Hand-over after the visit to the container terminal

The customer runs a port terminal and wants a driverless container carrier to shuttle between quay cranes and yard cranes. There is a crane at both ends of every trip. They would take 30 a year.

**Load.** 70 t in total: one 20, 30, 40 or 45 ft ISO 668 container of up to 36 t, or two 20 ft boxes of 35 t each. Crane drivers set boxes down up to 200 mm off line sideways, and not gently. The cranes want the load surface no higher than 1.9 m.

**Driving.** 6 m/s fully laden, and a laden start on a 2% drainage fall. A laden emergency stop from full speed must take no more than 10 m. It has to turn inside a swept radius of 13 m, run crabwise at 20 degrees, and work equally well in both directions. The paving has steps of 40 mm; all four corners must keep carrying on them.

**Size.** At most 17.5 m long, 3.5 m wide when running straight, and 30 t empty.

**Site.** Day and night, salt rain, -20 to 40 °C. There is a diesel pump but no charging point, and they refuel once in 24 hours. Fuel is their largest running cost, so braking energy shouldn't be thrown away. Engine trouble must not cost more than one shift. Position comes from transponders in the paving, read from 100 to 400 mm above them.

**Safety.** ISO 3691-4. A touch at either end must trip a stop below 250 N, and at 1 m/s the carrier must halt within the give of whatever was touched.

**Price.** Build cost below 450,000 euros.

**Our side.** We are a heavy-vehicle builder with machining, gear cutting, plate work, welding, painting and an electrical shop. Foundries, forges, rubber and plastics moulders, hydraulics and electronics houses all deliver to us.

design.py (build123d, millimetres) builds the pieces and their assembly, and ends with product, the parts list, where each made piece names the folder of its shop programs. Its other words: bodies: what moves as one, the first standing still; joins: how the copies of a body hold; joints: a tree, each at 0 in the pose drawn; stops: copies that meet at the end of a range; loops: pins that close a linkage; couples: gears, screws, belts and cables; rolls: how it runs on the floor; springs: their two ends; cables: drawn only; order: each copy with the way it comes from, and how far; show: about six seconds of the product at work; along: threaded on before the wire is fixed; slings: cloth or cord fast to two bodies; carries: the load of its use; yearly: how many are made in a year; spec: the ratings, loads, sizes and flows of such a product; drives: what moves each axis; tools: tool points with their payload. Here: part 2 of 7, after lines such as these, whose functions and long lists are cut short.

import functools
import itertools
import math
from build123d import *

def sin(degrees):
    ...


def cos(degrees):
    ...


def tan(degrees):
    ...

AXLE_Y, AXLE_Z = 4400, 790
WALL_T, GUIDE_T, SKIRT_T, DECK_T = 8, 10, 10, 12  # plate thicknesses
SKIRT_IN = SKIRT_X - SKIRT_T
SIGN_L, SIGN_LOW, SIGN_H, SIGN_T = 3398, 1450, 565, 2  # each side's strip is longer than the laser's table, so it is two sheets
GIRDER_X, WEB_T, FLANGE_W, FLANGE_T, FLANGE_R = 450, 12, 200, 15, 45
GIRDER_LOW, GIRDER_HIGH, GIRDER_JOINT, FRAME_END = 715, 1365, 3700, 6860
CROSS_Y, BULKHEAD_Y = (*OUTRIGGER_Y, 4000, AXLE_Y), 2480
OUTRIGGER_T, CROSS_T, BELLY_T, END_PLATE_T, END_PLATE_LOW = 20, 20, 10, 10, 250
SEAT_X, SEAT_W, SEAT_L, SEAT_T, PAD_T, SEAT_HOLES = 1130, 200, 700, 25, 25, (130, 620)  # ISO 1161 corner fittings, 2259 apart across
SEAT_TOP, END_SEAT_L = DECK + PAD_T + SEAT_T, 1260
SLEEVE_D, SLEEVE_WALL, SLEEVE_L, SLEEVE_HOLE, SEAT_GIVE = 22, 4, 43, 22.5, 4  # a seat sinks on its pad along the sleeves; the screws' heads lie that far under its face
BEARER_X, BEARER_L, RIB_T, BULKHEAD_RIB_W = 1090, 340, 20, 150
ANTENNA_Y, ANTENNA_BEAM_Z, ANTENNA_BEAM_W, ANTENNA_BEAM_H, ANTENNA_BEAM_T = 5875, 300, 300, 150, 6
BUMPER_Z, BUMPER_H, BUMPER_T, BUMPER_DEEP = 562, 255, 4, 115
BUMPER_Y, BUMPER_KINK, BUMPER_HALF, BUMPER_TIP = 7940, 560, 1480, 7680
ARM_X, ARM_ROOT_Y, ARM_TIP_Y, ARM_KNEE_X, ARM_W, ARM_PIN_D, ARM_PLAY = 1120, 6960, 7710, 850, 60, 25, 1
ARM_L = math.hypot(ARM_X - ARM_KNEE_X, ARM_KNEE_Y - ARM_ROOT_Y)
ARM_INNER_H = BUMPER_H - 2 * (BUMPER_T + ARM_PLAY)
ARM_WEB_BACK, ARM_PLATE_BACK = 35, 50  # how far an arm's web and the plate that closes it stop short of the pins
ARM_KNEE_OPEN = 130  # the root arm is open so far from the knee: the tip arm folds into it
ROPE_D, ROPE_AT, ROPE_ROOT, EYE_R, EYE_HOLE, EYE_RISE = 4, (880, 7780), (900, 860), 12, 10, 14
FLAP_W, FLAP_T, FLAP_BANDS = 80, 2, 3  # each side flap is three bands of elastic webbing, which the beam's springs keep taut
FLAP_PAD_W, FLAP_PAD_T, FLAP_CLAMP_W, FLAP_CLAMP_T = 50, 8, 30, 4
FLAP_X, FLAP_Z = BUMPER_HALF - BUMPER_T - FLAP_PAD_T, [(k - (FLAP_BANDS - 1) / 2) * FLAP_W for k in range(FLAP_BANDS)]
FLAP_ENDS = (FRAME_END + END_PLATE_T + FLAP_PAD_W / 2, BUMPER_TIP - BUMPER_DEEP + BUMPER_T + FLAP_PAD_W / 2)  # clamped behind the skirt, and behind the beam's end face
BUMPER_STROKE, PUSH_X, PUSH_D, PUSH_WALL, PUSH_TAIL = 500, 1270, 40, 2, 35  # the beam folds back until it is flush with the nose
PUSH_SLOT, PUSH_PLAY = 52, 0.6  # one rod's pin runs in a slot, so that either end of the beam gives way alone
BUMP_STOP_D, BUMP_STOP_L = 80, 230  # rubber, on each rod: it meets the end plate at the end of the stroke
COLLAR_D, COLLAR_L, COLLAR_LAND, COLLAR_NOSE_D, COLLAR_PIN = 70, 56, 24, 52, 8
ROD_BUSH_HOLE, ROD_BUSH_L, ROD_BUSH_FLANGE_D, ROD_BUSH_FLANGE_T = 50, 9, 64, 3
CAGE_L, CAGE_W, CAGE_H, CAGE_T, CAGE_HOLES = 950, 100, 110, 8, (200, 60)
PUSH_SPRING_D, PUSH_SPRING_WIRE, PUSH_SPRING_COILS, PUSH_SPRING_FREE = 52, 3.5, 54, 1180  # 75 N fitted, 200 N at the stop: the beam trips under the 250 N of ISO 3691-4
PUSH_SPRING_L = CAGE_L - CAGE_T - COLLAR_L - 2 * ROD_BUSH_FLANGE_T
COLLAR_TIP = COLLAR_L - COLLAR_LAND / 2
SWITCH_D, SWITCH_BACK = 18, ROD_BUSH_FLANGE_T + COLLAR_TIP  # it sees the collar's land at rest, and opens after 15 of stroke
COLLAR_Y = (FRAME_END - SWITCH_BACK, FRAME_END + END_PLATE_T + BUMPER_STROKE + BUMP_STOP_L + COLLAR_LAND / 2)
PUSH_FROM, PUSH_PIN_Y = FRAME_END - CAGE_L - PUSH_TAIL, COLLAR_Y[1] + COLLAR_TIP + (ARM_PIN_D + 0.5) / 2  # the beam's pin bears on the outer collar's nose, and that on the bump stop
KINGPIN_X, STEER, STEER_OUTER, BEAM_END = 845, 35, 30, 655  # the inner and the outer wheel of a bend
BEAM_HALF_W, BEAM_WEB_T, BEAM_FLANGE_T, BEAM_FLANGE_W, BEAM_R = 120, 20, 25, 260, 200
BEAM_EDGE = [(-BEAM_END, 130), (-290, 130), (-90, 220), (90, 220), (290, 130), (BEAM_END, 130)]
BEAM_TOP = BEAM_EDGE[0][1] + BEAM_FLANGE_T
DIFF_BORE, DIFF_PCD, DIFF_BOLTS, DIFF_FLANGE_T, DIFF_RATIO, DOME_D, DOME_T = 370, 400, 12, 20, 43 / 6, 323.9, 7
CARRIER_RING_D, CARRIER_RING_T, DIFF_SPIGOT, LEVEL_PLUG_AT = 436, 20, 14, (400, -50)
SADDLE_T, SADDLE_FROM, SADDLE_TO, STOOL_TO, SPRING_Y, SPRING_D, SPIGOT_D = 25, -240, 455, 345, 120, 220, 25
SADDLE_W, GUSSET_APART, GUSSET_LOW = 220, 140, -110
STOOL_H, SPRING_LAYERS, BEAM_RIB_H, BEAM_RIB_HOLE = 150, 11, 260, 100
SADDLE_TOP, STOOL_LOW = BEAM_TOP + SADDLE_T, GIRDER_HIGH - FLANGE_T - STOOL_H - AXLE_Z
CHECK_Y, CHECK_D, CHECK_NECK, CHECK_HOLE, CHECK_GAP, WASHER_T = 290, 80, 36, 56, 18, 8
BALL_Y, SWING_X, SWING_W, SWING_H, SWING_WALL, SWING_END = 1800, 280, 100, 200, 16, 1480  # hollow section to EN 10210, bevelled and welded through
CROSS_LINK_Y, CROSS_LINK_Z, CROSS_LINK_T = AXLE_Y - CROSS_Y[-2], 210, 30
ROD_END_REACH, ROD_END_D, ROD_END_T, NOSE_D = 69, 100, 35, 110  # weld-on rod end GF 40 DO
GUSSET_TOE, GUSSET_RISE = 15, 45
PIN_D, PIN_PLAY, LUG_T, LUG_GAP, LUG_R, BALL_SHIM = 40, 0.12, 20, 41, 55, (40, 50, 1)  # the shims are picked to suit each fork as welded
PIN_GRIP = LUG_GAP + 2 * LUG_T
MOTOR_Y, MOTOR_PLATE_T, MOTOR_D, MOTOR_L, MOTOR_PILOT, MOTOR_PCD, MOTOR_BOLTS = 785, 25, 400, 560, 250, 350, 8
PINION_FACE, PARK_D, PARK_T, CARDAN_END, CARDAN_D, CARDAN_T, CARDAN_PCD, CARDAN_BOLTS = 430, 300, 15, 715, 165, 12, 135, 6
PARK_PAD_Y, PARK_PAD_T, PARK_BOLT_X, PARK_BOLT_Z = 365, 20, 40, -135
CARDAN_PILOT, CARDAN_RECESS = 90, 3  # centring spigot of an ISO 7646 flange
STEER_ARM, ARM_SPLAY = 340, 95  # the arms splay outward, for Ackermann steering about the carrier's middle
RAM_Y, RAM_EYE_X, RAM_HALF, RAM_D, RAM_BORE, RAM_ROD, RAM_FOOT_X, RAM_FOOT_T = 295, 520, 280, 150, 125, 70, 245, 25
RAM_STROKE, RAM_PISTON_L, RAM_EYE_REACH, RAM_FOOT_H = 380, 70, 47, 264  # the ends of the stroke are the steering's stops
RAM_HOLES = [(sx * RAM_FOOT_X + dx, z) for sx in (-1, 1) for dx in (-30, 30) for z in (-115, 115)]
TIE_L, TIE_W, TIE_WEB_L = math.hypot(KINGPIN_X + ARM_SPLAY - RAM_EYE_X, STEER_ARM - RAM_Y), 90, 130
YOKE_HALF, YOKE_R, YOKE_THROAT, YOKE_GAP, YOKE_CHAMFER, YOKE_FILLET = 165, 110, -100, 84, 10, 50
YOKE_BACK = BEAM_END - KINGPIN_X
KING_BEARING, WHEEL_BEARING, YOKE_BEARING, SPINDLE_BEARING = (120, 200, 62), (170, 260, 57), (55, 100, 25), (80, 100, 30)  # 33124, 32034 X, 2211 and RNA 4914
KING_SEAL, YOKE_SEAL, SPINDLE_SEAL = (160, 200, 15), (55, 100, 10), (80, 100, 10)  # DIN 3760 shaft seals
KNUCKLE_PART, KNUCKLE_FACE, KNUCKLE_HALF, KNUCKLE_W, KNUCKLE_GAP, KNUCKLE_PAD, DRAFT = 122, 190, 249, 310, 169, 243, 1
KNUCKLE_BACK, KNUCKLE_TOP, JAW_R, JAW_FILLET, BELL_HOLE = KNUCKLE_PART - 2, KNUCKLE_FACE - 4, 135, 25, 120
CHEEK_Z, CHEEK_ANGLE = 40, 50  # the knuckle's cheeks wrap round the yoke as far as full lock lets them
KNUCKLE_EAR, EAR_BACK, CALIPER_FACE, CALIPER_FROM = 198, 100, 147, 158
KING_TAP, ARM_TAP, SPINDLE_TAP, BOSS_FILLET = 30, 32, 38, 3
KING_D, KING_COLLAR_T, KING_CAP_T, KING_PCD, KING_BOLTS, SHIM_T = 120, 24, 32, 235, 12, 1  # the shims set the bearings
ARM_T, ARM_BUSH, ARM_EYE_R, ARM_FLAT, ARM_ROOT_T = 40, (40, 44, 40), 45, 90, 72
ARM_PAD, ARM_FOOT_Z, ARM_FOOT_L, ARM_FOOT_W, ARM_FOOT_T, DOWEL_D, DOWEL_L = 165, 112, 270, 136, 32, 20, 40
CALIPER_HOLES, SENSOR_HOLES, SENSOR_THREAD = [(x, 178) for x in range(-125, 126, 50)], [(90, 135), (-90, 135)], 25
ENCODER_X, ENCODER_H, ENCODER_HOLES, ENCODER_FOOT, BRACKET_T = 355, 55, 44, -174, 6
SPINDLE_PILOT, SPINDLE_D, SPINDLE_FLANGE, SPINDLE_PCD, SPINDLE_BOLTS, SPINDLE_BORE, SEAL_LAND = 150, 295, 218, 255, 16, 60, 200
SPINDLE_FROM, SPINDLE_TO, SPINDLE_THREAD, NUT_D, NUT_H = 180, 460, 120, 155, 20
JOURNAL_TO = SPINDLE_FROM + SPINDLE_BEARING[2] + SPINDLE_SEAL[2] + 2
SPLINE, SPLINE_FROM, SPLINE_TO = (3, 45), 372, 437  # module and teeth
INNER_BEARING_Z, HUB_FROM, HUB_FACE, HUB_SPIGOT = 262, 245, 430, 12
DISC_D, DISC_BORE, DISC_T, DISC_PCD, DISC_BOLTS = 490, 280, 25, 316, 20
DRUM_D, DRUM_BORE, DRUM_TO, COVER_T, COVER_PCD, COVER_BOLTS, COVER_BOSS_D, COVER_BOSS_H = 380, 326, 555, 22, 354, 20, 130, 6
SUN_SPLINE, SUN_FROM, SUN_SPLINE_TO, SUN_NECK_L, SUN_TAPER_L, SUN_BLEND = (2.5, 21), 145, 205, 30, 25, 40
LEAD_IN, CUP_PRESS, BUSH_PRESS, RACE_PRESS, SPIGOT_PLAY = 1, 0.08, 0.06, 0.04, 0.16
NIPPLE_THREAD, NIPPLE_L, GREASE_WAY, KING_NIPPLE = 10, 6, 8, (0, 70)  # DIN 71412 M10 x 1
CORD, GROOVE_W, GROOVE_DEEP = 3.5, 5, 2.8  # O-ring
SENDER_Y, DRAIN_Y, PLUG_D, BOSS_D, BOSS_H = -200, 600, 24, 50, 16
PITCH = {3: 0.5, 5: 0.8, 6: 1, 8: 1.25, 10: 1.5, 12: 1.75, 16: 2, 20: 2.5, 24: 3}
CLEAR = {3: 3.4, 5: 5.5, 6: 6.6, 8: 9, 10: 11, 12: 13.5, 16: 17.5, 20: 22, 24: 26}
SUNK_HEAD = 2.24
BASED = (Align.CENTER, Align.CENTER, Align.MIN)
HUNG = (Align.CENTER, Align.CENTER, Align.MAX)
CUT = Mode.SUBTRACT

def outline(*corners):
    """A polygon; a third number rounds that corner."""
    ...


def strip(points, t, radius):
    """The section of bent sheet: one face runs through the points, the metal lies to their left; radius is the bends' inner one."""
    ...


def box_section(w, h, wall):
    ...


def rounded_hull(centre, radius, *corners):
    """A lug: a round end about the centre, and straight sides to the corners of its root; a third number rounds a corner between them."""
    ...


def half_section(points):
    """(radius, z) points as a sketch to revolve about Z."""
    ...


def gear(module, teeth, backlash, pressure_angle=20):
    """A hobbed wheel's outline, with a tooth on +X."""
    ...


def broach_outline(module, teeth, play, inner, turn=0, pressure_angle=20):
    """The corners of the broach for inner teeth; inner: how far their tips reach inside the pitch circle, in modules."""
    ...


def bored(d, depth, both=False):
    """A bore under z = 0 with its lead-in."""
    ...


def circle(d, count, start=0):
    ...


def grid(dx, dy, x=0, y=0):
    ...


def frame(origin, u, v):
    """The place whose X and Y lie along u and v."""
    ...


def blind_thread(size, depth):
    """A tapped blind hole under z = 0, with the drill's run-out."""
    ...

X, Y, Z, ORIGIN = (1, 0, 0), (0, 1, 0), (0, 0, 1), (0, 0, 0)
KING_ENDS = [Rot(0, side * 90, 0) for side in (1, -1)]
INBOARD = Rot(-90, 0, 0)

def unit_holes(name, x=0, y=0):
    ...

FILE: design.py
def make_sign_board():
    with BuildPart() as board:
        Box(SIGN_L, SIGN_H, SIGN_T)
    return board.part


SEAT_SINK, SLEEVE_SINK = 12 * SUNK_HEAD + 2 * SEAT_GIVE, 12 * SUNK_HEAD - 2 * (PAD_T + SEAT_T - SEAT_GIVE - SLEEVE_L)


def seat_plan(length):
    with BuildSketch() as plan:
        with Locations((0, (length - SEAT_L) / 2)):
            RectangleRounded(SEAT_W, length, 15)
    return plan.sketch


def make_seat(length=SEAT_L):
    with BuildPart() as seat:
        extrude(seat_plan(length), -SEAT_T)
        with Locations(*grid(*SEAT_HOLES)):
            CounterSinkHole(SLEEVE_HOLE / 2, SEAT_SINK / 2, SEAT_T, 90)
    return seat.part


def make_end_seat():
    return make_seat(END_SEAT_L)


def make_seat_pad(length=SEAT_L):
    with BuildPart() as pad:
        extrude(seat_plan(length), PAD_T)
        with Locations(*grid(*SEAT_HOLES)):
            Cylinder(SLEEVE_D / 2 + 0.5, PAD_T, align=BASED, mode=CUT)
    return pad.part


def make_end_seat_pad():
    return make_seat_pad(END_SEAT_L)


def make_seat_sleeve():
    """The screw clamps the sleeve alone; the rim of its head keeps the seat on."""
    with BuildPart() as sleeve:
        Cylinder(SLEEVE_D / 2, SLEEVE_L, align=BASED)
        with Locations((0, 0, SLEEVE_L)):
            CounterSinkHole(SLEEVE_D / 2 - SLEEVE_WALL, SLEEVE_SINK / 2, SLEEVE_L, 90)
    return sleeve.part


def make_antenna_beam():
    half = ANTENNA_BEAM_W / 2
    with BuildPart() as beam:
        extrude(Plane.YZ * strip([(-half, ANTENNA_BEAM_H), (-half, 0), (half, 0), (half, ANTENNA_BEAM_H)], ANTENNA_BEAM_T, 9), SKIRT_IN, both=True)
        with Locations(*unit_holes("Antenna")):
            Cylinder(CLEAR[10] / 2, 4 * ANTENNA_BEAM_T, mode=CUT)
        Cylinder(25, 4 * ANTENNA_BEAM_T, mode=CUT)
    return beam.part


# ---------------------------------------------------------------- bumper

BUMPER_LINE = [(BUMPER_HALF, BUMPER_TIP - BUMPER_DEEP), (BUMPER_HALF, BUMPER_TIP), (BUMPER_KINK, BUMPER_Y), (-BUMPER_KINK, BUMPER_Y), (-BUMPER_HALF, BUMPER_TIP), (-BUMPER_HALF, BUMPER_TIP - BUMPER_DEEP)]
BUMPER_R = 6


def make_bumper_face():
    with BuildPart() as face:
        extrude(strip(BUMPER_LINE, BUMPER_T, BUMPER_R), BUMPER_H / 2, both=True)
    return face.part


def make_bumper_flange():
    back = [(x, y - BUMPER_DEEP) for x, y in BUMPER_LINE[1:-1]]
    with BuildPart() as flange:
        with BuildSketch():
            add(outline(BUMPER_LINE[0], *[(*p, BUMPER_R + BUMPER_T) for p in BUMPER_LINE[1:-1]], *back[:0:-1]))
            add(strip(BUMPER_LINE, BUMPER_T, BUMPER_R), mode=CUT)
            with Locations(*grid(2 * ARM_X, 0, 0, ARM_TIP_Y), (-PUSH_X, PUSH_PIN_Y)):
                Circle(ARM_PIN_D / 2 + 0.2, mode=CUT)
            with Locations((PUSH_X + PUSH_SLOT / 2, PUSH_PIN_Y)):
                SlotCenterToCenter(PUSH_SLOT, ARM_PIN_D + 0.4, mode=CUT)
        extrude(amount=BUMPER_T / 2, both=True)
    return flange.part


def make_folding_arm(height):
    """A channel with two round-ended flanges; its web, on the outside of the knee, stops short of the pins."""
    web = ARM_W / 2 + BUMPER_R + 2 * BUMPER_T
    with BuildPart() as arm:
        extrude(Plane.YZ.offset(ARM_L / 2) * strip([(0, -height / 2), (web, -height / 2), (web, height / 2), (0, height / 2)], BUMPER_T, BUMPER_R), ARM_L / 2 - ARM_WEB_BACK, both=True)
        for z in (-height / 2, height / 2 - BUMPER_T):
            with BuildSketch(Plane.XY.offset(z)):
                with Locations((ARM_L / 2, 0)):
                    SlotCenterToCenter(ARM_L, ARM_W)
                with Locations((0, 0), (ARM_L, 0)):
                    Circle(ARM_PIN_D / 2 + 0.2, mode=CUT)
            extrude(amount=BUMPER_T)
    return arm.part


def make_root_arm():
    return make_folding_arm(BUMPER_H)


def make_tip_arm():
    return make_folding_arm(ARM_INNER_H)


def make_arm_plate(height, short):
    """Closes an arm's channel, so that it carries the beam without twisting."""
    with BuildPart() as plate:
        Box(round(ARM_L) - ARM_PLATE_BACK - short, height - 2 * BUMPER_T, BUMPER_T, align=(Align.MIN, Align.CENTER, Align.CENTER))
    return plate.part


def make_root_plate():
    return make_arm_plate(BUMPER_H, ARM_KNEE_OPEN)


def make_tip_plate():
    return make_arm_plate(ARM_INNER_H, ARM_PLATE_BACK)


def make_arm_bracket():
    back, half = FRAME_END + END_PLATE_T - ARM_ROOT_Y, ARM_INNER_H / 2
    with BuildPart() as bracket:
        extrude(Plane.YZ * strip([(0, half), (back, half), (back, -half), (0, -half)], WALL_T, 12), ARM_W / 2, both=True)
        for z in (-half, half - WALL_T):
            with Locations((0, 0, z)):
                Cylinder(ARM_W / 2, WALL_T, align=BASED)
        Cylinder(ARM_PIN_D / 2 + 0.2, BUMPER_H, mode=CUT)
    return bracket.part


def make_rope_eye():
    """For the crossed wire ropes, which hold the beam against knocks from the side."""
    with BuildPart() as eye:
        with BuildSketch():
            add(rounded_hull((0, 0), EYE_R, (-2 * EYE_R, -EYE_RISE), (2 * EYE_R, -EYE_RISE)))
            Circle(EYE_HOLE / 2, mode=CUT)
        extrude(amount=WALL_T / 2, both=True)
    return eye.part


def pin_profile(d, grip, head_d, head_h, thread, thread_l):
    """A headed pin with a shoulder and a thread, under z = 0."""
    r, neck, lead = d / 2, thread / 2 - 0.75 * PITCH[thread], 0.7 * PITCH[thread]
    relief, end = -grip - 2 * PITCH[thread], -grip - thread_l
    return [(0, head_h), (head_d / 2 - 1, head_h), (head_d / 2, head_h - 1), (head_d / 2, 0), (r, 0), (r, 1 - grip), (r - 1, -grip), (neck, -grip), (neck, relief), (thread / 2, relief), (thread / 2, end + lead), (thread / 2 - lead, end), (0, end)]


ARM_PIN_GRIP = BUMPER_H + 0.5
ARM_PIN = pin_profile(ARM_PIN_D, ARM_PIN_GRIP, 40, 10, 16, 28)


def make_arm_pin():
    with BuildPart() as pin:
        revolve(half_section(ARM_PIN), Axis.Z)
    return pin.part


def make_side_flap():
    """One band of a flap."""
    span = FLAP_ENDS[1] - FLAP_ENDS[0]
    with BuildPart() as flap:
        with BuildSketch():
            Rectangle(span + FLAP_CLAMP_W, FLAP_W)
            with Locations(*grid(span, 0)):
                Circle(CLEAR[6] / 2, mode=CUT)
        extrude(amount=FLAP_T / 2, both=True)
    return flap.part


FLAP_HOLES = [(0, z) for z in FLAP_Z]


def make_flap_bar(width, thickness, hole):
    with BuildPart() as bar:
        with BuildSketch():
            RectangleRounded(width, FLAP_BANDS * FLAP_W, 3)
            with Locations(*FLAP_HOLES):
                Circle(hole / 2, mode=CUT)
        extrude(amount=thickness)
    return bar.part


def make_flap_pad():
    return make_flap_bar(FLAP_PAD_W, -FLAP_PAD_T, 6)


def make_flap_clamp():
    return make_flap_bar(FLAP_CLAMP_W, FLAP_CLAMP_T, CLEAR[6])


PUSH_L = round(PUSH_PIN_Y) + PUSH_TAIL - PUSH_FROM
PUSH_HOLES = [*((y - PUSH_FROM, COLLAR_PIN) for y in COLLAR_Y), (PUSH_PIN_Y - PUSH_FROM, ARM_PIN_D + 0.5)]


def make_push_rod():
    with BuildPart() as rod:
        add(make_bush(PUSH_D - 2 * PUSH_WALL, PUSH_D, PUSH_L))
        for z, d in PUSH_HOLES:
            with Locations(Pos(0, 0, z) * INBOARD):
                Cylinder(d / 2, PUSH_D + 2, mode=CUT)
    return rod.part


def ring_profile(bore, d, low, high, lead=1):
    """A ring with a chamfer at each edge."""
    a, b = bore / 2, d / 2
    return [(a + lead, high), (b - lead, high), (b, high - lead), (b, low + lead), (b - lead, low), (a + lead, low), (a, low + lead), (a, high - lead)]


PUSH_BORE_R = (PUSH_D + PUSH_PLAY) / 2
COLLAR = [(PUSH_BORE_R + 1, COLLAR_TIP), (COLLAR_NOSE_D / 2, COLLAR_TIP), (COLLAR_NOSE_D / 2, COLLAR_LAND / 2), *ring_profile(2 * PUSH_BORE_R, COLLAR_D, -COLLAR_LAND / 2, COLLAR_LAND / 2)[1:-1], (PUSH_BORE_R, COLLAR_TIP - 1)]
ROD_BUSH = [(PUSH_BORE_R + 0.5, ROD_BUSH_FLANGE_T), (ROD_BUSH_FLANGE_D / 2, ROD_BUSH_FLANGE_T), (ROD_BUSH_FLANGE_D / 2, 0), (ROD_BUSH_HOLE / 2 - 0.1, 0), (ROD_BUSH_HOLE / 2 - 0.1, 0.5 - ROD_BUSH_L),
            (ROD_BUSH_HOLE / 2 - 0.6, -ROD_BUSH_L), (PUSH_BORE_R + 0.5, -ROD_BUSH_L), (PUSH_BORE_R, 0.5 - ROD_BUSH_L), (PUSH_BORE_R, ROD_BUSH_FLANGE_T - 0.5)]


def make_rod_bush():
    with BuildPart() as bush:
        revolve(half_section(ROD_BUSH), Axis.Z)
    return bush.part


def make_collar():
    with BuildPart() as collar:
        revolve(half_section(COLLAR), Axis.Z)
        Cylinder(COLLAR_PIN / 2, COLLAR_D + 2, rotation=(90, 0, 0), mode=CUT)
    return collar.part


def make_bump_stop():
    with BuildPart() as stop:
        revolve(half_section(ring_profile(PUSH_D, BUMP_STOP_D, -BUMP_STOP_L, 0, lead=3)), Axis.Z)
    return stop.part


def make_spring_cage():
    """A hat behind the end plate: it guides the push rod and seats its spring."""
    half, foot = CAGE_W / 2 + CAGE_T, CAGE_HOLES[0] / 2 + 20
    with BuildPart() as cage:
        extrude(strip([(foot, 0), (half - CAGE_T, 0), (half - CAGE_T, CAGE_T - CAGE_L), (CAGE_T - half, CAGE_T - CAGE_L), (CAGE_T - half, 0), (-foot, 0)], CAGE_T, 12), CAGE_H / 2, both=True)
        with Locations(Pos(0, -CAGE_L, 0) * INBOARD):
            Cylinder(ROD_BUSH_HOLE / 2, 4 * CAGE_T, mode=CUT)
        with Locations(*[Pos(x, 0, z) * INBOARD for x, z in grid(*CAGE_HOLES)]):
            Cylinder(CLEAR[10] / 2, 4 * CAGE_T, mode=CUT)
        with Locations(Pos(half, -SWITCH_BACK, 0) * Rot(0, 90, 0)):
            Cylinder(SWITCH_D / 2, 2 * CAGE_T, mode=CUT)
    return cage.part


def make_push_spring():
    with BuildPart() as spring:
        Cylinder(PUSH_SPRING_D / 2, PUSH_SPRING_L, align=BASED)
        Cylinder(PUSH_SPRING_D / 2 - PUSH_SPRING_WIRE, PUSH_SPRING_L, align=BASED, mode=CUT)
    return spring.part


# ---------------------------------------------------------------- axle beam and suspension

def beam_web(bore, *holes):
    edge = [(x, z, r) for (x, z), r in zip(BEAM_EDGE, (0, BEAM_R + BEAM_FLANGE_T, BEAM_R, BEAM_R, BEAM_R + BEAM_FLANGE_T, 0))]
    with BuildSketch() as sketch:
        add(outline(*edge, *[(x, -z, r) for x, z, r in edge[::-1]]))
        Circle(bore / 2, mode=CUT)
        for centres, thread in holes:
            with Locations(*centres):
                Circle(thread / 2, mode=CUT)
    return sketch.sketch


DIFF_HOLES, BEAM_CROWN = circle(DIFF_PCD, DIFF_BOLTS, 15), BEAM_EDGE[2][1] + BEAM_FLANGE_T


def make_drive_web():
    with BuildPart() as web:
        extrude(beam_web(DIFF_BORE + 10), -BEAM_WEB_T)
    return web.part


CARRIER_RING = ring_profile(DIFF_BORE, CARRIER_RING_D, 0, CARRIER_RING_T)


def make_carrier_ring():
    """Welded on the drive web inside and out; it centres and seals the final drive, and keeps its threads out of the oil."""
    with BuildPart() as ring:
        revolve(half_section(CARRIER_RING), Axis.Z)
        with Locations(*DIFF_HOLES):
            Cylinder(6, CARRIER_RING_T, align=BASED, mode=CUT)
    return ring.part


def make_steering_web():
    with BuildPart() as web:
        extrude(beam_web(310, (RAM_HOLES, 20), ([LEVEL_PLUG_AT], PLUG_D)), -BEAM_WEB_T)
    return web.part

def make_beam_flange():
    with BuildPart() as flange:
        extrude(strip(BEAM_EDGE, BEAM_FLANGE_T, BEAM_R), BEAM_FLANGE_W / 2, both=True)
        with Locations(Pos(0, BEAM_CROWN, 0) * INBOARD):  # the breather above, the oil's drain below
            Cylinder(PLUG_D / 2, BEAM_FLANGE_T, align=HUNG, mode=CUT)
    return flange.part


def make_beam_dome():
    """EN 10253 weld cap, DN 300."""
    with BuildPart() as dome:
        for inset, mode in ((0, Mode.ADD), (DOME_T, CUT)):
            r = DOME_D / 2 - inset
            revolve(half_section([(0, 0), (r, 0), (r, 72 - inset, 42 - inset), (0, 92 - inset)]), Axis.Z, mode=mode)
    return dome.part


def make_axle_breather():
    with BuildPart() as breather:
        add(make_hex_bolt(PLUG_D, PLUG_L))
        revolve(half_section([(0, 0), (8, 0), (8, 24), (15, 24), (15, 40, 4), (0, 40)]), Axis.Z)
    return breather.part


def make_beam_rib():
    """Inside the beam, between a swing arm and a foot of the steering cylinder; the half shaft passes through it."""
    with BuildPart() as rib:
        with BuildSketch():
            Rectangle(2 * (BEAM_HALF_W - BEAM_WEB_T), BEAM_RIB_H)
            Circle(BEAM_RIB_HOLE / 2, mode=CUT)
        extrude(amount=RIB_T / 2, both=True)
    return rib.part


def make_spring_plate(end, check_hole=0):
    with BuildPart() as plate:
        with BuildSketch():
            with Locations((0, (SADDLE_FROM + end) / 2)):
                RectangleRounded(SADDLE_W, end - SADDLE_FROM, 12)
            with Locations(*grid(0, 2 * SPRING_Y)):
                Circle(SPIGOT_D / 2, mode=CUT)
            if check_hole:
                with Locations((0, CHECK_Y)):
                    Circle(check_hole / 2, mode=CUT)
        extrude(amount=SADDLE_T)
    return plate.part


def make_saddle():
    return make_spring_plate(SADDLE_TO, CHECK_HOLE)


def make_saddle_gusset():
    """Under the saddle's tongue, at each side of the check rod."""
    lip, under, tip = BEAM_FLANGE_W / 2, BEAM_TOP - BEAM_FLANGE_T, SADDLE_TO - 10
    with BuildPart() as gusset:
        extrude(outline((BEAM_HALF_W, GUSSET_LOW), (lip + 10, GUSSET_LOW), (tip, BEAM_TOP - 50), (tip, BEAM_TOP), (lip, BEAM_TOP), (lip, under), (BEAM_HALF_W, under)), RIB_T / 2, both=True)
    return gusset.part


def make_spring_stool():
    return make_spring_plate(STOOL_TO)


STOOL_WEB_H, STOOL_L = STOOL_H - SADDLE_T, STOOL_TO - SADDLE_FROM


def make_stool_web():
    """Stands under the girder's web."""
    with BuildPart() as web:
        Box(STOOL_L - 2 * RIB_T, STOOL_WEB_H, RIB_T, align=(Align.CENTER, Align.MIN, Align.CENTER))
    return web.part


def make_stool_rib():
    with BuildPart() as rib:
        extrude(outline((-70, 0), (70, 0), (FLANGE_W / 2, STOOL_WEB_H), (-FLANGE_W / 2, STOOL_WEB_H)), RIB_T / 2, both=True)
    return rib.part


def make_rubber_spring():
    """Rubber layers between steel plates; the spigots stay in their holes when the axle hangs on its check rods."""
    high, r, plate = STOOL_LOW - SADDLE_TOP, SPRING_D / 2, 6
    pitch, peg, long = (high - plate) / SPRING_LAYERS, SPIGOT_D / 2 - 0.5, SADDLE_T - 1
    side = [p for k in range(SPRING_LAYERS) for p in ((r, k * pitch), (r, k * pitch + plate), (r - 10, (k + 0.5) * pitch + plate / 2))]
    with BuildPart() as spring:
        revolve(half_section([(0, -long), (peg, -long), (peg, 0), *side, (r, high - plate), (r, high), (peg, high), (peg, high + long), (0, high + long)]), Axis.Z)
    return spring.part


CHECK_GRIP, NUT_THREAD_L = SADDLE_T + 2 * CHECK_GAP, 42
CHECK_ROD = pin_profile(CHECK_NECK, CHECK_GRIP, CHECK_D, STOOL_LOW - SADDLE_TOP - CHECK_GAP, 24, NUT_THREAD_L)
LINK_GRIP = PIN_GRIP + 0.3
LINK_PIN = pin_profile(PIN_D - PIN_PLAY, LINK_GRIP, 60, 12, 24, NUT_THREAD_L)


def make_check_rod():
    with BuildPart() as rod:
        revolve(half_section(CHECK_ROD), Axis.Z)
    return rod.part


LINK_HEAD, GREASE_Z = LINK_PIN[0][1], -PIN_GRIP / 2


def make_link_pin():
    """Grease goes from the nipple in its head to the middle of its bearing."""
    with BuildPart() as pin:
        revolve(half_section(LINK_PIN), Axis.Z)
        with Locations((0, 0, LINK_HEAD)):
            Cylinder(NIPPLE_THREAD / 2, NIPPLE_L + 2, align=HUNG, mode=CUT)
            Cylinder(NIPPLE_THREAD / 2 - 0.5, NIPPLE_L + 5, align=HUNG, mode=CUT)
            Cylinder(GREASE_WAY / 2, LINK_HEAD - GREASE_Z + GREASE_WAY, align=HUNG, mode=CUT)
        with Locations(Pos(0, 0, GREASE_Z) * INBOARD):
            Cylinder(GREASE_WAY / 2 - 2, PIN_D, align=BASED, mode=CUT)
    return pin.part


def make_stop_washer():
    with BuildPart() as washer:
        with BuildSketch():
            Circle(CHECK_D / 2)
            Circle(12.5, mode=CUT)
        extrude(amount=WASHER_T)
    return washer.part


def make_swing_arm():
    with BuildPart() as arm:
        extrude(box_section(SWING_W, SWING_H, SWING_WALL), SWING_END - BEAM_HALF_W)
    return arm.part


def make_swing_tube():
    with BuildPart() as tube:
        extrude(box_section(SWING_W, SWING_H, SWING_WALL), SWING_X + SWING_W / 2, both=True)
    return tube.part


NOSE_L, CROSS_LINK_L = BALL_Y - ROD_END_REACH - SWING_END - SWING_W, 2 * (SWING_X - ROD_END_REACH)


def make_swing_nose():
    with BuildPart() as nose:
        Cylinder(NOSE_D / 2, NOSE_L, align=HUNG)
    return nose.part


def make_nose_gusset():
    """Above and below the nose, round the tube's corner: it leads the torque of driving and braking into the tube's flanges."""
    nose, half, corner = NOSE_D / 2, SWING_H / 2, 2 * SWING_WALL
    heel, tip = corner - SWING_W, NOSE_L - 2 * GUSSET_TOE
    with BuildPart() as gusset:
        extrude(outline((nose, 0), (half, 0, corner), (half, heel), (half + GUSSET_TOE, heel), (half + GUSSET_RISE, 0, corner), (nose + GUSSET_TOE, tip), (nose, tip)), LUG_T / 2, both=True)
    return gusset.part


def make_cross_link():
    with BuildPart() as link:
        Box(CROSS_LINK_T, ROD_END_D, CROSS_LINK_L)
    return link.part


def make_lug(*root):
    """A plate with a pin's hole at its origin."""
    with BuildPart() as lug:
        with BuildSketch():
            add(rounded_hull((0, 0), LUG_R, *root))
            Circle(PIN_D / 2, mode=CUT)
        extrude(amount=LUG_T / 2, both=True)
    return lug.part


def make_ball_lug():
    reach = AXLE_Y - BULKHEAD_Y - CROSS_T / 2 - BALL_Y
    return make_lug((reach, GIRDER_LOW - AXLE_Z), (reach, 200))


def make_frame_lug():
    """Reaches across both girders, which share the side force's moment."""
    rise, half = GIRDER_HIGH - FLANGE_T - AXLE_Z - CROSS_LINK_Z, GIRDER_X + FLANGE_W / 2
    return make_lug((half - SWING_X, rise), (-half - SWING_X, rise), (-half - SWING_X, rise - 40))


def make_axle_lug():
    """Wraps the swing arm and lies along the saddle, which takes the side force straight into the beam."""
    half, top, corner = SWING_W / 2, SWING_H / 2 - CROSS_LINK_Z, 2 * SWING_WALL
    edge, over = SWING_X - GIRDER_X + SADDLE_W / 2, SADDLE_TOP - CROSS_LINK_Z
    toe, low = edge - SADDLE_W + 15, top - corner - 5
    return make_lug((toe, over + 20), (toe, over), (edge, over), (edge, low), (-half, low), (-half, top, corner), (half, top, corner), (half, low), (half + LUG_T, low))


def make_rod_end():
    """The pin lies along Z, the welding face toward +X."""
    with BuildPart() as eye:
        Cylinder(ROD_END_D / 2, ROD_END_T)
        Box(ROD_END_REACH, ROD_END_D, ROD_END_T, align=(Align.MIN, Align.CENTER, Align.CENTER))
        Sphere(26.53, mode=CUT)
        with Locations((0, 0, -ROD_END_T / 2), (0, 0, ROD_END_T / 2)):
            Cylinder(31, ROD_END_T - 22, mode=CUT)
    return eye.part


def make_rod_end_ball():
    """With a spacer at each side."""
    with BuildPart() as ball:
        Sphere(26.5)
        Cylinder(30, 28, mode=Mode.INTERSECT)
        Cylinder(22.3, LUG_GAP - 2 * BALL_SHIM[2])
        Cylinder(PIN_D / 2, LUG_GAP, mode=CUT)
    return ball.part


# ---------------------------------------------------------------- traction

MOTOR_HOLES, CARDAN_HOLES = circle(MOTOR_PCD, MOTOR_BOLTS, 22.5), circle(CARDAN_PCD, CARDAN_BOLTS)
PARK_HOLES = [(x, -PARK_BOLT_Z) for x in (-PARK_BOLT_X, PARK_BOLT_X)]
MOTOR_BOX_Z, MOTOR_BOX_TOP, CARDAN_FLANGE = 430, 280, 20
PILOT_R, PILOT_L, DIFF_FACE = CARDAN_PILOT / 2 - 0.015, CARDAN_RECESS - 0.5, BEAM_HALF_W + CARRIER_RING_T


def make_motor_plate():
    with BuildPart() as plate:
        with BuildSketch():
            RectangleRounded(2 * SWING_X - SWING_W, MOTOR_D + 30, 60)
            Circle(MOTOR_PILOT / 2 + 0.15, mode=CUT)
            with Locations(*MOTOR_HOLES):
                Circle(CLEAR[16] / 2, mode=CUT)
        extrude(amount=-MOTOR_PLATE_T)
    return plate.part


def make_motor_stator():
    """Water jacket, end shields and stator pack; the flange face is z = 0, and -Y is up."""
    r = MOTOR_D / 2
    with BuildPart() as stator:
        revolve(half_section([(35, -6), (MOTOR_PILOT / 2, -6), (MOTOR_PILOT / 2, 0), (r, 0), (r, 50), (r - 8, 50), (r - 8, MOTOR_L - 50), (r, MOTOR_L - 50), (r, MOTOR_L), (60, MOTOR_L), (60, MOTOR_L + 45), (0, MOTOR_L + 45),
                              (0, MOTOR_L + 20), (35, MOTOR_L + 20), (35, MOTOR_L - 40), (150, MOTOR_L - 40), (150, MOTOR_L - 110), (121, MOTOR_L - 110), (121, 110), (150, 110), (150, 40), (35, 40)]), Axis.Z)
        with Locations((0, -(MOTOR_BOX_TOP + 165) / 2, MOTOR_BOX_Z)):
            Box(260, MOTOR_BOX_TOP - 165, 180)
        with Locations(*MOTOR_HOLES):
            Cylinder(8, 30, align=BASED, mode=CUT)
    return stator.part


def make_motor_rotor():
    face = CARDAN_END - MOTOR_Y
    with BuildPart() as rotor:
        revolve(half_section([(0, face - PILOT_L), (PILOT_R, face - PILOT_L), (PILOT_R, face), (CARDAN_D / 2, face), (CARDAN_D / 2, face + CARDAN_FLANGE), (34.97, face + CARDAN_FLANGE), (34.97, 40.2), (45, 40.2), (45, 110), (120, 110), (120, MOTOR_L - 110),
                              (45, MOTOR_L - 110), (45, MOTOR_L - 40.2), (34.97, MOTOR_L - 40.2), (34.97, MOTOR_L + 15), (0, MOTOR_L + 15)]), Axis.Z)
        with Locations(*[(*p, face) for p in CARDAN_HOLES]):
            Cylinder(6, CARDAN_FLANGE, align=BASED, mode=CUT)
    return rotor.part


def make_cardan_shaft():
    length, r = CARDAN_END - PINION_FACE - PARK_T, CARDAN_D / 2
    half = [(0, CARDAN_RECESS), (CARDAN_PILOT / 2, CARDAN_RECESS), (CARDAN_PILOT / 2, 0), (r, 0), (r, CARDAN_T), (35, CARDAN_T), (35, 30), (48, 40), (48, 75), (32, 88)]
    with BuildPart() as shaft:
        revolve(half_section([*half, *[(a, length - z) for a, z in half[::-1]]]), Axis.Z)
        with Locations(*CARDAN_HOLES):
            Cylinder(CLEAR[12] / 2, length, align=BASED, mode=CUT)
    return shaft.part


PARK_DISC = ring_profile(CARDAN_PILOT, PARK_D, 0, PARK_T)


def make_parking_disc():
    with BuildPart() as disc:
        revolve(half_section(PARK_DISC), Axis.Z)
        with Locations(*CARDAN_HOLES):
            Cylinder(CLEAR[12] / 2, PARK_T, align=BASED, mode=CUT)
    return disc.part


def make_parking_caliper():
    foot = PARK_PAD_Y + PARK_PAD_T
    with BuildPart() as caliper:
        with BuildSketch(Plane.XY.offset(foot)), Locations((0, 150)):
            RectangleRounded(130, 90, 20)
        extrude(amount=110)
        with Locations((0, 150, foot + 110)):
            Cylinder(50, 50, align=BASED)
        with Locations((0, 0, PINION_FACE - 0.5)):
            Cylinder(PARK_D / 2 + 4, PARK_T + 1, align=BASED, mode=CUT)
        with Locations(*[(*p, foot) for p in PARK_HOLES]):
            Cylinder(6, 25, align=BASED, mode=CUT)
    return caliper.part


CROWN_R, CROWN_FACE, PINION_R, TRUNNION_R, HALF_SHAFT_D = 170, -31, 30, 50, YOKE_BEARING[0]


def make_final_drive():
    """The differential's carrier: the pinion lies along Z, the axle along X."""
    face = DIFF_FACE
    with BuildPart() as carrier:
        revolve(half_section([(150, face - DIFF_SPIGOT), *sealed_spigot(face, face - DIFF_SPIGOT, DIFF_BORE)[::-1], (215, face), (215, face + DIFF_FLANGE_T), (172, face + DIFF_FLANGE_T), (160, 200), (95, 300), (80, PINION_FACE - 45), (35, PINION_FACE - 45), (35, 200), (135, 200)]), Axis.Z)
        for side in (-1, 1):  # the pedestals of the crown wheel's bearings
            extrude(Plane.YZ.offset(side * 122) * rounded_hull((0, 0), 70, (85, face + 15), (-85, face + 15)), 22, both=True)
        Cylinder(TRUNNION_R, 300, rotation=(0, 90, 0), mode=CUT)
        with Locations((0, 110, PARK_PAD_Y)):
            Box(130, 100, PARK_PAD_T, align=BASED)
        with Locations(*[(*p, face) for p in DIFF_HOLES], *[(*p, PARK_PAD_Y) for p in PARK_HOLES]):
            Cylinder(CLEAR[12] / 2, DIFF_FLANGE_T, align=BASED, mode=CUT)
    return carrier.part


def make_pinion():
    flange = PINION_FACE - CARDAN_FLANGE
    with BuildPart() as pinion:
        revolve(half_section([(0, 110), (20, 110), (PINION_R, CROWN_R), (PINION_R, 190), (45, 190), (45, 199.8), (34.97, 199.8), (34.97, PINION_FACE - 44.8), (50, PINION_FACE - 44.8), (50, flange),
                              (CARDAN_D / 2, flange), (CARDAN_D / 2, PINION_FACE), (PILOT_R, PINION_FACE), (PILOT_R, PINION_FACE + PARK_T + PILOT_L), (0, PINION_FACE + PARK_T + PILOT_L)]), Axis.Z)
        with Locations(*[(*p, flange) for p in CARDAN_HOLES]):
            Cylinder(6, CARDAN_FLANGE, align=BASED, mode=CUT)
    return pinion.part


def make_crown_wheel():
    """With the differential's case, along Z."""
    bore, neck = HALF_SHAFT_D / 2 + 0.05, TRUNNION_R - 0.03
    with BuildPart() as crown:
        revolve(half_section([(bore, -144), (neck, -144), (neck, -99.8), (70, -99.8), (95, -62), (CROWN_R, -62), (CROWN_R, CROWN_FACE), (110, CROWN_FACE + 10), (110, -40), (92, -40), (92, 50), (70, 99.8), (neck, 99.8), (neck, 144), (bore, 144)]), Axis.Z)
    return crown.part


def make_half_shaft():
    """With the inner race of its constant-velocity joint at the origin."""
    r, end = HALF_SHAFT_D / 2 - 0.01, 20 - KINGPIN_X
    with BuildPart() as shaft:
        revolve(half_section([(0, end), (r - 2, end), (r, end + 2), (r, -95), (23, -85), (23, 0), (0, 0)]), Axis.Z)
        Sphere(58)
    return shaft.part


def make_joint_bell():
    with BuildPart() as bell:
        Sphere(80)
        with Locations((0, 0, -27)):
            Cylinder(90, 100, align=HUNG, mode=CUT)
        revolve(half_section([(0, 40), (47, 40), (47, SPINDLE_FROM - 0.3), (SPINDLE_BEARING[0] / 2 - 0.02, SPINDLE_FROM - 0.3), (SPINDLE_BEARING[0] / 2 - 0.02, JOURNAL_TO), (0, JOURNAL_TO)]), Axis.Z)
        Sphere(58.05, mode=CUT)
        extrude(Plane.XY.offset(SUN_FROM) * outline(*broach_outline(*SUN_SPLINE, 0.1, 0.4)), JOURNAL_TO - SUN_FROM, mode=CUT)
    return bell.part


# ---------------------------------------------------------------- steering

KING_SEAT, KING_SOCKET = KING_BEARING[1] - CUP_PRESS, KING_D - CUP_PRESS
YOKE_SEAT, SPINDLE_SEAT, ARM_SEAT = YOKE_BEARING[1] - RACE_PRESS, SPINDLE_BEARING[1] - RACE_PRESS, ARM_BUSH[1] - BUSH_PRESS
ENCODER_TAPS = [end * Pos(-ENCODER_FOOT * side, y, YOKE_HALF) for end, side in zip(KING_ENDS, (1, -1)) for y in (-ENCODER_HOLES / 2, ENCODER_HOLES / 2)]


def yoke_throat():
    """Drafted both ways from the parting at y = 0."""
    with BuildPart() as gap:
        for y in (-BEAM_HALF_W, 0, BEAM_HALF_W):
            lean = abs(y) * tan(DRAFT)
            with BuildSketch(Plane.XZ.offset(y)):
                add(outline(*[(side * (YOKE_GAP + lean), *corner) for side, corner in ((-1, (YOKE_THROAT - lean, YOKE_FILLET)), (1, (YOKE_THROAT - lean, YOKE_FILLET)), (1, [YOKE_R + 10]), (-1, [YOKE_R + 10]))]))
        loft(ruled=True)
    return gap.part


def yoke_block(stock=0):
    """Its chamfers clear the fillets at the roots of the knuckle's jaws."""
    body, back = YOKE_HALF - YOKE_CHAMFER, YOKE_BACK - 40
    plan = Plane.YZ * rounded_hull((0, 0), YOKE_R, (-BEAM_HALF_W, back), (BEAM_HALF_W, back))
    with BuildPart() as block:
        extrude(plan, body, both=True)
        extrude(block.faces().filter_by(Axis.X), YOKE_CHAMFER + stock, taper=45)
        split(bisect_by=Plane.XY.offset(YOKE_BACK - stock))
    return block.part


def make_yoke():
    with BuildPart() as yoke:
        add(yoke_block())
        add(yoke_throat(), mode=CUT)
        with Locations(*KING_ENDS), Locations((0, 0, YOKE_HALF)):
            add(bored(KING_SOCKET, YOKE_HALF - YOKE_FILLET), mode=CUT)
        with Locations(Pos(0, 0, YOKE_BACK) * Rot(180, 0, 0)):
            add(bored(YOKE_SEAT, YOKE_THROAT + YOKE_FILLET / 2 - YOKE_BACK), mode=CUT)
        with Locations(*ENCODER_TAPS):
            add(blind_thread(10, 22), mode=CUT)
    return yoke.part


KING_HOLES, SPINDLE_HOLES = circle(KING_PCD, KING_BOLTS, 180 / KING_BOLTS), circle(SPINDLE_PCD, SPINDLE_BOLTS, 180 / SPINDLE_BOLTS)
ARM_FOOT = frame((0, -ARM_PAD, ARM_FOOT_Z), X, Z)  # the steering arm's joint face; its Z points to the arm's eye
ARM_HOLES, ARM_DOWELS = grid(130, 88) + grid(220, 88), grid(175, 0)
PILOT_DEEP = KNUCKLE_FACE - SPINDLE_FROM + 2


def knuckle_trough():
    """The room in which the yoke swings, rounded where it meets the jaws."""
    half, low = KNUCKLE_W, -JAW_R - 20
    lip, wide = (KNUCKLE_BACK - CHEEK_Z * cos(CHEEK_ANGLE)) / sin(CHEEK_ANGLE), KNUCKLE_GAP + (KNUCKLE_PART - low) * tan(DRAFT)
    with BuildPart() as trough:
        extrude(Plane.YZ * outline((-half, low), (half, low), (half, CHEEK_Z), (lip, CHEEK_Z, 5), (0, KNUCKLE_BACK / cos(CHEEK_ANGLE), KNUCKLE_BACK), (-lip, CHEEK_Z, 5), (-half, CHEEK_Z)), wide + 1, both=True)
        extrude(Plane.XZ * outline((-KNUCKLE_GAP, KNUCKLE_PART), (KNUCKLE_GAP, KNUCKLE_PART), (wide, low), (-wide, low)), half, both=True, mode=Mode.INTERSECT)
        fillet([edge for edge in trough.edges() if abs(edge.center().X) > YOKE_HALF and edge.center().Z > CHEEK_Z - 1], JAW_FILLET)
    return trough.part


def drafted(sketch, low, high):
    """A boss of the knuckle, drafted both ways from the parting."""
    with BuildPart() as boss:
        for z in (low, high):
            extrude(Plane.XY.offset(KNUCKLE_PART) * sketch, z - KNUCKLE_PART, taper=DRAFT)
    return boss.part


def knuckle_casting(stock=0):
    """The knuckle before its faces and bores are cut; it parts at KNUCKLE_PART."""
    half, part, low = KNUCKLE_W / 2, KNUCKLE_PART, -JAW_R - 10
    tip, cheek = KNUCKLE_HALF - (part - low) * tan(DRAFT), half - (part - CHEEK_Z + JAW_FILLET) * tan(DRAFT)
    with BuildPart() as casting:
        extrude(Plane.YZ * rounded_hull((0, 0), JAW_R, (cheek, CHEEK_Z - JAW_FILLET), (half, part), (-half, part), (-cheek, CHEEK_Z - JAW_FILLET)), KNUCKLE_HALF, both=True)
        extrude(Plane.XZ * outline((-KNUCKLE_HALF, part), (KNUCKLE_HALF, part), (tip, low), (-tip, low)), half, both=True, mode=Mode.INTERSECT)
        add(knuckle_trough(), mode=CUT)
        with BuildSketch(Plane.XY.offset(part)):
            Rectangle(2 * KNUCKLE_HALF, KNUCKLE_W)
        extrude(amount=KNUCKLE_TOP - part, taper=DRAFT)
        add(drafted(outline((-200, half - 10), (200, half - 10), (150, KNUCKLE_EAR, 25), (-150, KNUCKLE_EAR, 25)), EAR_BACK, CALIPER_FACE + 3))  # the caliper's ear
        pad = ARM_FOOT_L / 2 + 2
        add(drafted(outline((-pad, 10 - half), (-pad, -ARM_PAD - 4), (pad, -ARM_PAD - 4), (pad, 10 - half)), CHEEK_Z, KNUCKLE_TOP - 4))  # the steering arm's pad
        roots = [edge for edge in casting.edges().filter_by(Axis.X) if abs(edge.center().Y) < half and round(edge.center().Z) in (EAR_BACK, CALIPER_FACE + 3, KNUCKLE_TOP - 4)]
        fillet(roots, BOSS_FILLET)
        with BuildSketch(Plane.XY.offset(KNUCKLE_TOP)):  # the spindle's pad
            Circle(SPINDLE_D / 2 + 3)
        extrude(amount=KNUCKLE_FACE + stock - KNUCKLE_TOP, taper=30)
        revolve(half_section([(0, CHEEK_Z), (BELL_HOLE / 2 + 3, CHEEK_Z), (BELL_HOLE / 2, part), (BELL_HOLE / 2 + 3, KNUCKLE_FACE + 10), (0, KNUCKLE_FACE + 10)]), Axis.Z, mode=CUT)
    return casting.part


def make_knuckle():
    with BuildPart() as knuckle:
        add(knuckle_casting())
        for end in KING_ENDS:
            with Locations(end * Pos(0, 0, KNUCKLE_PAD)):
                Cylinder(2 * KNUCKLE_EAR, 10, align=BASED, mode=CUT)
                add(bored(KING_SEAT, KNUCKLE_PAD - YOKE_HALF), mode=CUT)
                with Locations(*KING_HOLES):
                    add(blind_thread(16, KING_TAP), mode=CUT)
        with Locations((0, CALIPER_FROM, CALIPER_FACE)):
            Box(2 * KNUCKLE_HALF, 80, 10, align=(Align.CENTER, Align.MIN, Align.MIN), mode=CUT)
        with Locations(ARM_FOOT):
            Box(2 * ARM_FOOT_L, 2 * ARM_FOOT_W, 10, align=BASED, mode=CUT)
            with Locations(*ARM_HOLES):
                add(blind_thread(20, ARM_TAP), mode=CUT)
            with Locations(*ARM_DOWELS):
                add(bored(DOWEL_D - RACE_PRESS, DOWEL_L / 2), mode=CUT)
        with Locations((0, 0, KNUCKLE_FACE)):
            add(bored(SPINDLE_PILOT, PILOT_DEEP), mode=CUT)
            with Locations(*SPINDLE_HOLES):
                add(blind_thread(20, SPINDLE_TAP), mode=CUT)
            with Locations(*CALIPER_HOLES):
                Cylinder(CLEAR[20] / 2, KNUCKLE_FACE - EAR_BACK, align=HUNG, mode=CUT)
            with Locations(*SENSOR_HOLES):  # the sensor takes the upper one
                Cylinder(SWITCH_D / 2, KNUCKLE_FACE - CHEEK_Z, align=HUNG, mode=CUT)
                Cylinder(SWITCH_D / 2 + 0.5, KNUCKLE_FACE - CHEEK_Z - SENSOR_THREAD, align=HUNG, mode=CUT)
    return knuckle.part


ARM_EYE = (ARM_SPLAY - ARM_FOOT_Z, STEER_ARM - ARM_PAD)  # Y and Z, from the middle of the foot


def steering_arm_casting(stock=0):
    """Its foot lies on z = 0, and it tapers from there to its eye."""
    root, flat, tip, half = ARM_ROOT_T / 2, ARM_EYE[1] - ARM_FLAT, ARM_EYE[1] + ARM_EYE_R + 1, ARM_FOOT_W / 2 - 2
    side = [(root + 12, ARM_FOOT_T - 1), (root + 12, ARM_FOOT_T), (root, ARM_FOOT_T, 10), (ARM_T / 2 + 5, flat), (ARM_T / 2 + 2, tip)]
    with BuildPart() as casting:
        extrude(Plane.YZ * rounded_hull(ARM_EYE, ARM_EYE_R, (-half, ARM_FOOT_T), (half, ARM_FOOT_T)), ARM_ROOT_T, both=True)
        extrude(Plane.XZ * outline(*side, *[(-x, *rest) for x, *rest in side[::-1]]), ARM_FOOT_W, both=True, mode=Mode.INTERSECT)
        with BuildSketch(Plane.XY.offset(-stock)):
            RectangleRounded(ARM_FOOT_L, ARM_FOOT_W, 20)
        extrude(amount=ARM_FOOT_T + stock, taper=DRAFT)
    return casting.part


def make_steering_arm():
    with BuildPart() as arm:
        add(steering_arm_casting())
        with Locations(*[(side * ARM_T, *ARM_EYE) for side in (-1, 1)]):
            Box(ARM_T, 2 * ARM_FOOT_W, 2 * ARM_FLAT, mode=CUT)
        with Locations(Pos(ARM_T / 2, *ARM_EYE) * KING_ENDS[0]):
            add(bored(ARM_SEAT, ARM_T), mode=CUT)
        for holes, d in ((ARM_HOLES, CLEAR[20]), (ARM_DOWELS, DOWEL_D)):
            with Locations(*holes):
                Cylinder(d / 2, ARM_FOOT_T, align=BASED, mode=CUT)
    return arm.part


KING_SHOULDER, KING_CAP = YOKE_HALF + KING_COLLAR_T, KNUCKLE_PAD + SHIM_T
KING_CUP, KING_TOP, KING_FOOT = KING_SHOULDER + KING_BEARING[2], KING_CAP + KING_CAP_T, YOKE_GAP + 3
KINGPIN = [(0, KING_CUP - 3), (KING_BEARING[0] / 2 - 1, KING_CUP - 3), (KING_BEARING[0] / 2, KING_CUP - 5), (KING_BEARING[0] / 2, KING_SHOULDER, 1.5), (KING_SEAL[0] / 2 - 1, KING_SHOULDER), (KING_SEAL[0] / 2 - 0.03, KING_SHOULDER - 2),
           (KING_SEAL[0] / 2 - 0.03, YOKE_HALF), (KING_D / 2, YOKE_HALF, 1), (KING_D / 2, KING_FOOT + 3), (KING_D / 2 - 1, KING_FOOT), (0, KING_FOOT)]
KING_COVER = [(0, KING_TOP), (JAW_R - 2, KING_TOP), (JAW_R, KING_TOP - 2), (JAW_R, KING_CAP), (KING_BEARING[1] / 2 + 1.05, KING_CAP), (KING_BEARING[1] / 2 + 0.05, KING_CAP + 1), (KING_BEARING[1] / 2 + 0.05, KING_CUP),
              (KING_SEAL[0] / 2, KING_CUP), (KING_SEAL[0] / 2, KING_CUP + 2), (0, KING_CUP + 2)]


def make_king_shim():
    with BuildPart() as shim:
        with BuildSketch():
            Circle(JAW_R)
            Circle(KING_BEARING[1] / 2 + 1, mode=CUT)
            with Locations(*KING_HOLES):
                Circle(CLEAR[16] / 2, mode=CUT)
        extrude(amount=SHIM_T)
    return shim.part


def make_kingpin():
    """Pressed into the yoke up to its collar; the thread is for the puller."""
    with BuildPart() as pin:
        revolve(half_section(KINGPIN), Axis.Z)
        with Locations((0, 0, KINGPIN[0][1])):
            add(blind_thread(24, 36), mode=CUT)
    return pin.part


def make_king_cover():
    """Holds the bearing's cup in the knuckle's jaw; the lower one carries the wheel's load."""
    with BuildPart() as cover:
        revolve(half_section(KING_COVER), Axis.Z)
        with Locations((0, 0, KING_TOP)):
            add(blind_thread(10, 15), mode=CUT)
            for holes, d in ((KING_HOLES, CLEAR[16]), ([KING_NIPPLE], NIPPLE_THREAD)):
                with Locations(*holes):
                    Cylinder(d / 2, KING_CAP_T, align=HUNG, mode=CUT)
    return cover.part


def make_grease_nipple():
    with BuildPart() as nipple:
        with BuildSketch():
            RegularPolygon(5.5, 6, major_radius=False)
        extrude(amount=3)
        revolve(half_section([(0, -NIPPLE_L), (NIPPLE_THREAD / 2, -NIPPLE_L), (NIPPLE_THREAD / 2, 3), (2.5, 6), (3.25, 8), (2, 10), (0, 10)]), Axis.Z)
    return nipple.part


def make_tie_plate():
    with BuildPart() as plate:
        with BuildSketch():
            SlotCenterToCenter(TIE_L, TIE_W)
            with Locations(*grid(TIE_L, 0)):
                Circle(PIN_D / 2, mode=CUT)
        extrude(amount=LUG_T / 2, both=True)
    return plate.part


def make_tie_web():
    with BuildPart() as web:
        Box(TIE_WEB_L, LUG_GAP, LUG_T)
    return web.part


def make_steering_barrel():
    """Along X; its two feet stand toward +Y."""
    foot = RAM_Y - BEAM_HALF_W
    with BuildPart() as barrel:
        Cylinder(RAM_D / 2, 2 * RAM_HALF, rotation=(0, 90, 0))
        for side in (-1, 1):
            with Locations((side * RAM_FOOT_X, foot / 2, 0)):
                Box(60, foot, 120)
            with Locations((side * RAM_FOOT_X, foot - RAM_FOOT_T / 2, 0)):
                Box(110, RAM_FOOT_T, RAM_FOOT_H)
            with Locations((side * RAM_FOOT_X, 0, 0)):
                Cylinder(22, RAM_D / 2 + 20, align=BASED)
        Cylinder(RAM_BORE / 2, RAM_STROKE + RAM_PISTON_L, rotation=(0, 90, 0), mode=CUT)
        Cylinder(RAM_ROD / 2 + 0.04, 2 * RAM_HALF, rotation=(0, 90, 0), mode=CUT)
        with Locations(*[Pos(x, foot, z) * INBOARD for x, z in RAM_HOLES]):
            Cylinder(CLEAR[20] / 2, RAM_FOOT_T, align=HUNG, mode=CUT)
    return barrel.part


def make_steering_rod():
    with BuildPart() as rod:
        Cylinder(RAM_ROD / 2, 2 * (RAM_EYE_X - RAM_EYE_REACH), rotation=(0, 90, 0))
        Cylinder(RAM_BORE / 2 - 0.04, RAM_PISTON_L, rotation=(0, 90, 0))
        with BuildSketch():
            SlotCenterToCenter(2 * RAM_EYE_X, 56)
            with Locations(*grid(2 * RAM_EYE_X, 0)):
                Circle(42)
                Circle(PIN_D / 2, mode=CUT)
        extrude(amount=ARM_T / 2, both=True)
    return rod.part

def make_encoder_bracket():
    step = -JAW_R - 5
    with BuildPart() as bracket:
        extrude(Plane.XZ * strip([(ENCODER_X, 45), (ENCODER_X, step), (YOKE_HALF, step), (YOKE_HALF, YOKE_BACK)], BRACKET_T, 9), 42, both=True)
        for x, z, d in ((YOKE_HALF, ENCODER_FOOT, CLEAR[10]), (ENCODER_X, 0, CLEAR[6])):
            with Locations(*[Pos(x, y, z) * Rot(0, 90, 0) for y in (-ENCODER_HOLES / 2, ENCODER_HOLES / 2)]):
                Cylinder(d / 2, 4 * BRACKET_T, mode=CUT)
    return bracket.part


def make_steering_encoder():
    with BuildPart() as encoder:
        Cylinder(35, ENCODER_H, align=HUNG)
        with Locations(Pos(0, 0, -ENCODER_H / 2) * INBOARD):
            Cylinder(8, 55, align=BASED)
        with Locations(*grid(0, ENCODER_HOLES)):
            Cylinder(3, 14, align=HUNG, mode=CUT)
    return encoder.part


def make_encoder_magnet():
    with BuildPart() as magnet:
        with BuildSketch():
            RegularPolygon(12, 6, major_radius=False)
        extrude(amount=ENCODER_X - ENCODER_H - KING_TOP - 1.5)
        Cylinder(5, 12, align=HUNG)
    return magnet.part


# ---------------------------------------------------------------- wheel end

SPLINE_TIP, SPLINE_ROOT = (SPLINE[0] * (SPLINE[1] / 2 + k) for k in (1, -1.25))
INNER_CUP_Z, OUTER_CUP_Z = INNER_BEARING_Z + WHEEL_BEARING[2], HUB_FACE - WHEEL_BEARING[2]
SPINDLE_NECK = [(SPLINE_TIP, SPLINE_FROM + 12), (SPLINE_ROOT - 0.25, SPLINE_FROM, 10), (SPLINE_ROOT - 0.25, INNER_CUP_Z + 14, 20), (WHEEL_BEARING[0] / 2 - 1, INNER_CUP_Z + 2)]  # the hob runs out in it
SPINDLE = [(SPINDLE_BORE / 2, SPINDLE_TO), (SPINDLE_THREAD / 2 - 1.5, SPINDLE_TO), (SPINDLE_THREAD / 2, SPINDLE_TO - 1.5), (SPINDLE_THREAD / 2, SPLINE_TO + 5), (SPINDLE_THREAD / 2 - 2, SPLINE_TO + 5), (SPINDLE_THREAD / 2 - 2, SPLINE_TO),
           (SPLINE_TIP, SPLINE_TO), *SPINDLE_NECK, (WHEEL_BEARING[0] / 2, INNER_CUP_Z - 1), (WHEEL_BEARING[0] / 2, INNER_BEARING_Z, 2), (SEAL_LAND / 2 - 1, INNER_BEARING_Z), (SEAL_LAND / 2, INNER_BEARING_Z - 2),
           (SEAL_LAND / 2, SPINDLE_FLANGE, 8), (SPINDLE_D / 2 - 1, SPINDLE_FLANGE), (SPINDLE_D / 2, SPINDLE_FLANGE - 1), (SPINDLE_D / 2, KNUCKLE_FACE),
           (SPINDLE_PILOT / 2 - SPIGOT_PLAY / 2, KNUCKLE_FACE), (SPINDLE_PILOT / 2 - SPIGOT_PLAY / 2, SPINDLE_FROM + 1), (SPINDLE_PILOT / 2 - SPIGOT_PLAY / 2 - 1, SPINDLE_FROM),
           (SPINDLE_SEAT / 2 + 1, SPINDLE_FROM), (SPINDLE_SEAT / 2, SPINDLE_FROM + 1), (SPINDLE_SEAT / 2, JOURNAL_TO + 2), (SPINDLE_BORE / 2, JOURNAL_TO + 2)]
SPLINE_PLAY = 0.1


def tooth_gaps(module, teeth, backlash):
    with BuildSketch() as gaps:
        Circle(module * (teeth / 2 + 2))
        add(gear(module, teeth, backlash), mode=CUT)
    return gaps.sketch


def make_spindle():
    with BuildPart() as spindle:
        revolve(half_section([(r + 0.03 * (r == SPLINE_TIP), *rest) for r, *rest in SPINDLE]), Axis.Z)
        extrude(Plane.XY.offset(SPLINE_FROM) * tooth_gaps(*SPLINE, SPLINE_PLAY), SPLINE_TO - SPLINE_FROM, mode=CUT)
        with Locations(*[(*p, KNUCKLE_FACE) for p in SPINDLE_HOLES]):
            Cylinder(CLEAR[20] / 2, SPINDLE_FLANGE - KNUCKLE_FACE, align=BASED, mode=CUT)
    return spindle.part


def sealed_spigot(root, tip, bore=DRUM_BORE):
    """A centring spigot with its O-ring's groove, from its root to its tip."""
    r, up = (bore - SPIGOT_PLAY) / 2, math.copysign(1, tip - root)
    return [(r, root), (r, root + 3 * up), (r - GROOVE_DEEP, root + 3 * up), (r - GROOVE_DEEP, root + (3 + GROOVE_W) * up), (r, root + (3 + GROOVE_W) * up), (r, tip - up), (r - 1, tip)]


CUP_R, HUB_TO, DISC_FACE = (WHEEL_BEARING[1] - CUP_PRESS) / 2, HUB_FACE + HUB_SPIGOT, HUB_FROM + DISC_T
